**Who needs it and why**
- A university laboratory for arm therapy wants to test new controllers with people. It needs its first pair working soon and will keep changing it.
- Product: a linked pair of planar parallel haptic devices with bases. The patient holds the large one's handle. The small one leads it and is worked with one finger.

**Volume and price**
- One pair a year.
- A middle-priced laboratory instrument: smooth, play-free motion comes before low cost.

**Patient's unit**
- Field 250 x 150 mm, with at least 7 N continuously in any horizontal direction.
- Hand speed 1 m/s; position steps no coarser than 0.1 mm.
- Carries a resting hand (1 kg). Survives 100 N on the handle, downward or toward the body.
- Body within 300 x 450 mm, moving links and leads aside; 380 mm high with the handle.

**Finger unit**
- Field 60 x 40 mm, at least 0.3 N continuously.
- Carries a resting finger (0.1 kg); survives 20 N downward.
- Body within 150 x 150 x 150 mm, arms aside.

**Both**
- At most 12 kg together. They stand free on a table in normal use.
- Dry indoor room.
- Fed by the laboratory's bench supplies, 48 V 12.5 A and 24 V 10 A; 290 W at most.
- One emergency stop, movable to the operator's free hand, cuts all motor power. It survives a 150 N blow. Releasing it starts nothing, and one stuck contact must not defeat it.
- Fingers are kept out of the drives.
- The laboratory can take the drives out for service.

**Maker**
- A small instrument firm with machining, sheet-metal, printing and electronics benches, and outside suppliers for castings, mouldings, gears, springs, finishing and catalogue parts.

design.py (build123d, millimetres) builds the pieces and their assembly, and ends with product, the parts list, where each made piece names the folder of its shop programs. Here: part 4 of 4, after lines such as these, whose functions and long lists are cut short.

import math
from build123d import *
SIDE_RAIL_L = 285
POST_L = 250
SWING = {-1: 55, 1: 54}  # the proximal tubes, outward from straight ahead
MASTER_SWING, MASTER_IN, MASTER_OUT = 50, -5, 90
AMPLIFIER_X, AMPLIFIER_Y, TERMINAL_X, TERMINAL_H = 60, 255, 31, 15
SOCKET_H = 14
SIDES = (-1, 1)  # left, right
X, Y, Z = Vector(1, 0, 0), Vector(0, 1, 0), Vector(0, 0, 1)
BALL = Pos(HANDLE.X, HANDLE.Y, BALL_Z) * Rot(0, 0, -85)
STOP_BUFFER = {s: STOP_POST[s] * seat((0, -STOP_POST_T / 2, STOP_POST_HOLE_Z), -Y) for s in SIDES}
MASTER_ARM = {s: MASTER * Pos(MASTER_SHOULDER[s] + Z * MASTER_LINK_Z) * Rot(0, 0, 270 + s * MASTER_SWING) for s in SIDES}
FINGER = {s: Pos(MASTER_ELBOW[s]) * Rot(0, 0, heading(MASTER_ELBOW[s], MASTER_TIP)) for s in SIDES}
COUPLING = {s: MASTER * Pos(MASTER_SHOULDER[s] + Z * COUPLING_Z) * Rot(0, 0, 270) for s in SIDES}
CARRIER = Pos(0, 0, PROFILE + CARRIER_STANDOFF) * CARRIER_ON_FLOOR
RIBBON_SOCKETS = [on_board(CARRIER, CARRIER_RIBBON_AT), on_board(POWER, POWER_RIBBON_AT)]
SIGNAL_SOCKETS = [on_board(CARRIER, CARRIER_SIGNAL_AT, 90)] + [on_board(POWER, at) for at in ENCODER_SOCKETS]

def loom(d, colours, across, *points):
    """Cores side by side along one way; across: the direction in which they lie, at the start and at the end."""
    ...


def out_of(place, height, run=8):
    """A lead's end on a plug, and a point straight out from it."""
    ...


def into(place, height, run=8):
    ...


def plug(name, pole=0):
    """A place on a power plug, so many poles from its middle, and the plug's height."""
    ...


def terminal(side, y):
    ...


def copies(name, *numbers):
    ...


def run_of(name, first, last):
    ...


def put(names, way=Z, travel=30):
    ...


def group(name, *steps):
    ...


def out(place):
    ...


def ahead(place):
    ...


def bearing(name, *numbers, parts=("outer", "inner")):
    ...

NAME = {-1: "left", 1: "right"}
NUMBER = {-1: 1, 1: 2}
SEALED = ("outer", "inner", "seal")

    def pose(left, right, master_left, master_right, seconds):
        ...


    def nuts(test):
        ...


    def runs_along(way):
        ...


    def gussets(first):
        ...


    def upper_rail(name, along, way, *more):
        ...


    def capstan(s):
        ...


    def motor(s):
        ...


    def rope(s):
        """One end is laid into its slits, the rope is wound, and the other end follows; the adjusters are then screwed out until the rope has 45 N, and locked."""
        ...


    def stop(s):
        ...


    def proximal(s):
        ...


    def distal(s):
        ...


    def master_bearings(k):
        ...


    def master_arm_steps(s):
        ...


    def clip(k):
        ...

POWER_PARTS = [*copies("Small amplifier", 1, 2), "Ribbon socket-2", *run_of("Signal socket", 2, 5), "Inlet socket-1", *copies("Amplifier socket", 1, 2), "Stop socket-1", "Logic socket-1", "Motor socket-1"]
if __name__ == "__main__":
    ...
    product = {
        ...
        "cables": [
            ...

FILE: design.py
            *loom(9, ("black",), (Y, Y), (-182, 224, 110), (-172, 224, 119.5), (-163, 224, 128)),
            *loom(1.3, ("yellow", "orange", "blue"), (Y, X), *out_of(SIGNAL_SOCKETS[0] * Pos(2.5, 0, 0), SOCKET_H), (70, 148, 76), (104, 140, 56), (116, 108, 44), (92, 98, 44), (74, 130, 52), (66, 178, 62),
                  *into(terminal(1, -35), TERMINAL_H, 14)),
            *loom(1.3, ("yellow", "green", "blue"), (Y, X), *out_of(SIGNAL_SOCKETS[0] * Pos(-2.5, 0, 0), SOCKET_H, 12), (60, 160, 82), (20, 200, 80), *into(terminal(-1, -35), TERMINAL_H, 14)),
            *loom(4, ("#4fc77a",), (X, X), *out_of(*plug("logic"), 14), (104, 230, 84), (106, 157, 70), (91, 89, 55), (86, 50, 46), (66, 33, 44), (48, 34, 68), *into(*plug("carrier"), 6)),
            *loom(1.27, ["#8fa6bd"] * 26, (ahead(CARRIER), X), *out_of(RIBBON_SOCKETS[0], SOCKET_H, 6), (-14, 185, 76), (20, 240, 86), *into(RIBBON_SOCKETS[1], SOCKET_H, 20)),
        ],
        "order": [
            put(copies("Cross rail", 1, 2)), put(copies("Side rail", 1, 2)),
            *[put(nuts(lambda place: runs_along(way)(place) and place.position.Z < POST_L / 2), way, SIDE_RAIL_L + 10) for way in (X, Y)],
            put("Slot connector-1", X, 40), put(copies("Connector screw", 1, 2), -Y, 10),
            put(run_of("Post", 1, 4), Z, 40),
            put(nuts(runs_along(Z)), Z, POST_L),
            *gussets(1),
            *[step for s in SIDES for step in (put(f"Runner-{NUMBER[s]}", X * s), put(run_of("Runner screw", 3 * NUMBER[s] - 2, 3 * NUMBER[s]), X * s, 20))],
            group("floor", put("Floor-1"), put(run_of("Clinch nut", 1, 4), -Z, 5), put(run_of("Carrier standoff", 1, 4), -Z, 16)),
            put("@floor", Z, POST_L), put(run_of("Sheet screw", 1, 8), Z, 10),
            *[put([f"Amplifier-{n}", f"Amplifier terminals-{n}"]) for n in (1, 2)], put(run_of("Amplifier screw", 1, 4), Z, 10),
            group("carrier", put("Carrier board-1"), put(["Computer module-1", "Ribbon socket-1", "Signal socket-1", "Supply socket-1"])),
            put("@carrier"), put(run_of("Board screw", 1, 4), Z, 10),
            *upper_rail("Cross rail-3", X, -Y, put("Slot connector-2", X, 40), put(copies("Connector screw", 3, 4), -Y, 10)),
            *upper_rail("Cross rail-4", X, Y), *upper_rail("Side rail-3", Y, -X), *upper_rail("Side rail-4", Y, X),
            *gussets(9), put("Frame tie-1", -Z, 15), put("Sheet screw-13", -Z, 10),
            group("deck",
                  put("Top plate-1"), put(bearing("Shoulder bearing", 1, parts=SEALED)), put(bearing("Shoulder bearing", 3, parts=SEALED)), put(bearing("Steady bearing", 1, parts=SEALED)),
                  put("Steady holder-1", -Z), put(run_of("Holder screw", 1, 4), -Z, 10), put(bearing("Steady bearing", 2, parts=SEALED), -Z, 10),
                  put(copies("Shoulder shaft", 1, 2), Z, 60), *capstan(-1), *capstan(1),
                  put(run_of("Pillar", 1, 9), -Z, 50), put(run_of("Pillar screw", 1, 9), Z, 15),
                  *[group(f"{NAME[s]} post", put(f"Stop post-{NUMBER[s]}"), put([f"Stop buffer-{NUMBER[s]}", f"Stop buffer stud-{NUMBER[s]}"], out(STOP_BUFFER[s]), 15)) for s in SIDES],
                  put("@left post", -Z, 50), put("@right post", -Z, 50),
                  put("Drive plate-1", -Z, 60), put(run_of("Pillar screw", 10, 18), -Z, 15),
                  put(copies("Wave washer", 1, 2), -Z, 12), *[put(bearing("Shoulder bearing", k, parts=SEALED), -Z, 12) for k in (2, 4)], put(copies("Shaft cap", 1, 2), -Z), put(copies("Shaft screw", 1, 2), -Z),
                  *motor(-1), *motor(1), rope(-1), rope(1),
                  put("Guard-1", -Z, 155), put(run_of("Guard screw", 1, 4), -Z, 10),
                  put(copies("Stop bracket", 1, 2)), put(run_of("Stop screw", 1, 4), Z, 10), *stop(-1), *stop(1)),
            put("@deck", Z, 170), put(run_of("Deck screw", 1, 18), Z, 15),
            group("panel", put("Rear panel-1"), put(run_of("Power standoff", 1, 6), Y, 12), put("Inlet-1", -Y), put("Inlet nut-1", Y), put("Gland-1", Y), put("Gland nut-1", -Y),
                  group("power", put("Power board-1"), put(POWER_PARTS, -Y)), put("@power", -Y), put(run_of("Board screw", 5, 10), -Y, 10)),
            put("@panel", Y, 50), put(run_of("Sheet screw", 9, 12), Y, 10),
            *proximal(-1), *proximal(1),
            *distal(-1), *distal(1), put("Ball-1"), put("Ball screw-1", ahead(BALL), 15),
            group("master",
                  put("Motor plate-1"), put(copies("Tower pillar", 3, 4)), put(copies("Tower screw", 5, 6), -Z, 15),
                  *[put([f"Master motor-{n}", f"Master rotor-{n}"]) for n in (1, 2)], put(run_of("Master motor screw", 1, 8), -Z, 12),
                  *[put(bearing("Spindle bearing", n), -Z, 20) for n in (1, 2)], *master_arm_steps(-1), *master_arm_steps(1),
                  group("left finger", put("Left finger-1"), *master_bearings(3)),
                  put("@left finger", -Plane(FINGER[-1]).y_dir), put("Master elbow pin-1"), clip(1),
                  put("Right finger-1", Plane(FINGER[1]).y_dir), put("Master elbow pin-2"), clip(2), group("pad", put("Tip pin-1"), put("Finger pad-1")), put("@pad"), clip(3),
                  put("Front post-1", -Z), put("Upper post screw-1", Z, 15), put(copies("Tower leg", 1, 2), -Z), put(copies("Tower pillar", 1, 2)),
                  group("base", put("Master base-1"), *[put(bearing("Master bearing", k), Z, 8) for k in (7, 8)]), put("@base", -Z), put(["Leg screw-1", "Leg screw-2", "Lower post screw-1"], -Z, 45),
                  *[put(f"Spindle coupling screw-{2 * NUMBER[s]}", -ahead(MASTER_ARM[s]), 10) for s in SIDES],
                  put(copies("Coupling", 1, 2)),
                  group("encoders", put("Encoder plate-1"), *[put([f"Master encoder{part}-{n}" for part in ("", " cap", " shaft")]) for n in (1, 2)], put(run_of("Encoder screw", 1, 4), -Z, 10)),
                  put("@encoders"), put(run_of("Tower screw", 1, 4), Z, 15), put(run_of("Coupling screw", 1, 4), ahead(COUPLING[1]), 8),
                  {"put": ["Tower tie-1"], "in_place": "tied"}),
            put("@master", Z, 20),
            group("stop", put("Stop box-1"), put("Gland-2", Y), put("Gland nut-2", -Y, 10),
                  group("button", put("Stop box lid-1"), put(["Stop button-1", "Stop button head-1"]), put("Stop button nut-1", -Z), put("Stop button contacts-1", -Z)), put("@button", Z, 40)),
            put("@stop", Z, 20),
        ],
        "show": [pose(22, 22, 22, 22, 1.1), pose(98, 98, 64, 64, 1.4), pose(92, 14, 76, 20, 1.1), pose(14, 92, 20, 76, 1.5), pose(SWING[-1], SWING[1], MASTER_SWING, MASTER_SWING, 1)],
        "spec": {"grams": 11000, "volts": 48, "watts": 290,
                 "loads": [{"on": copy, "newtons": newtons, "way": way} for copy, newtons, way in (("Ball-1", 100, -Z), ("Ball-1", 100, Y), ("Finger pad-1", 20, -Z), ("Stop button head-1", 150, -Z))]},
    }
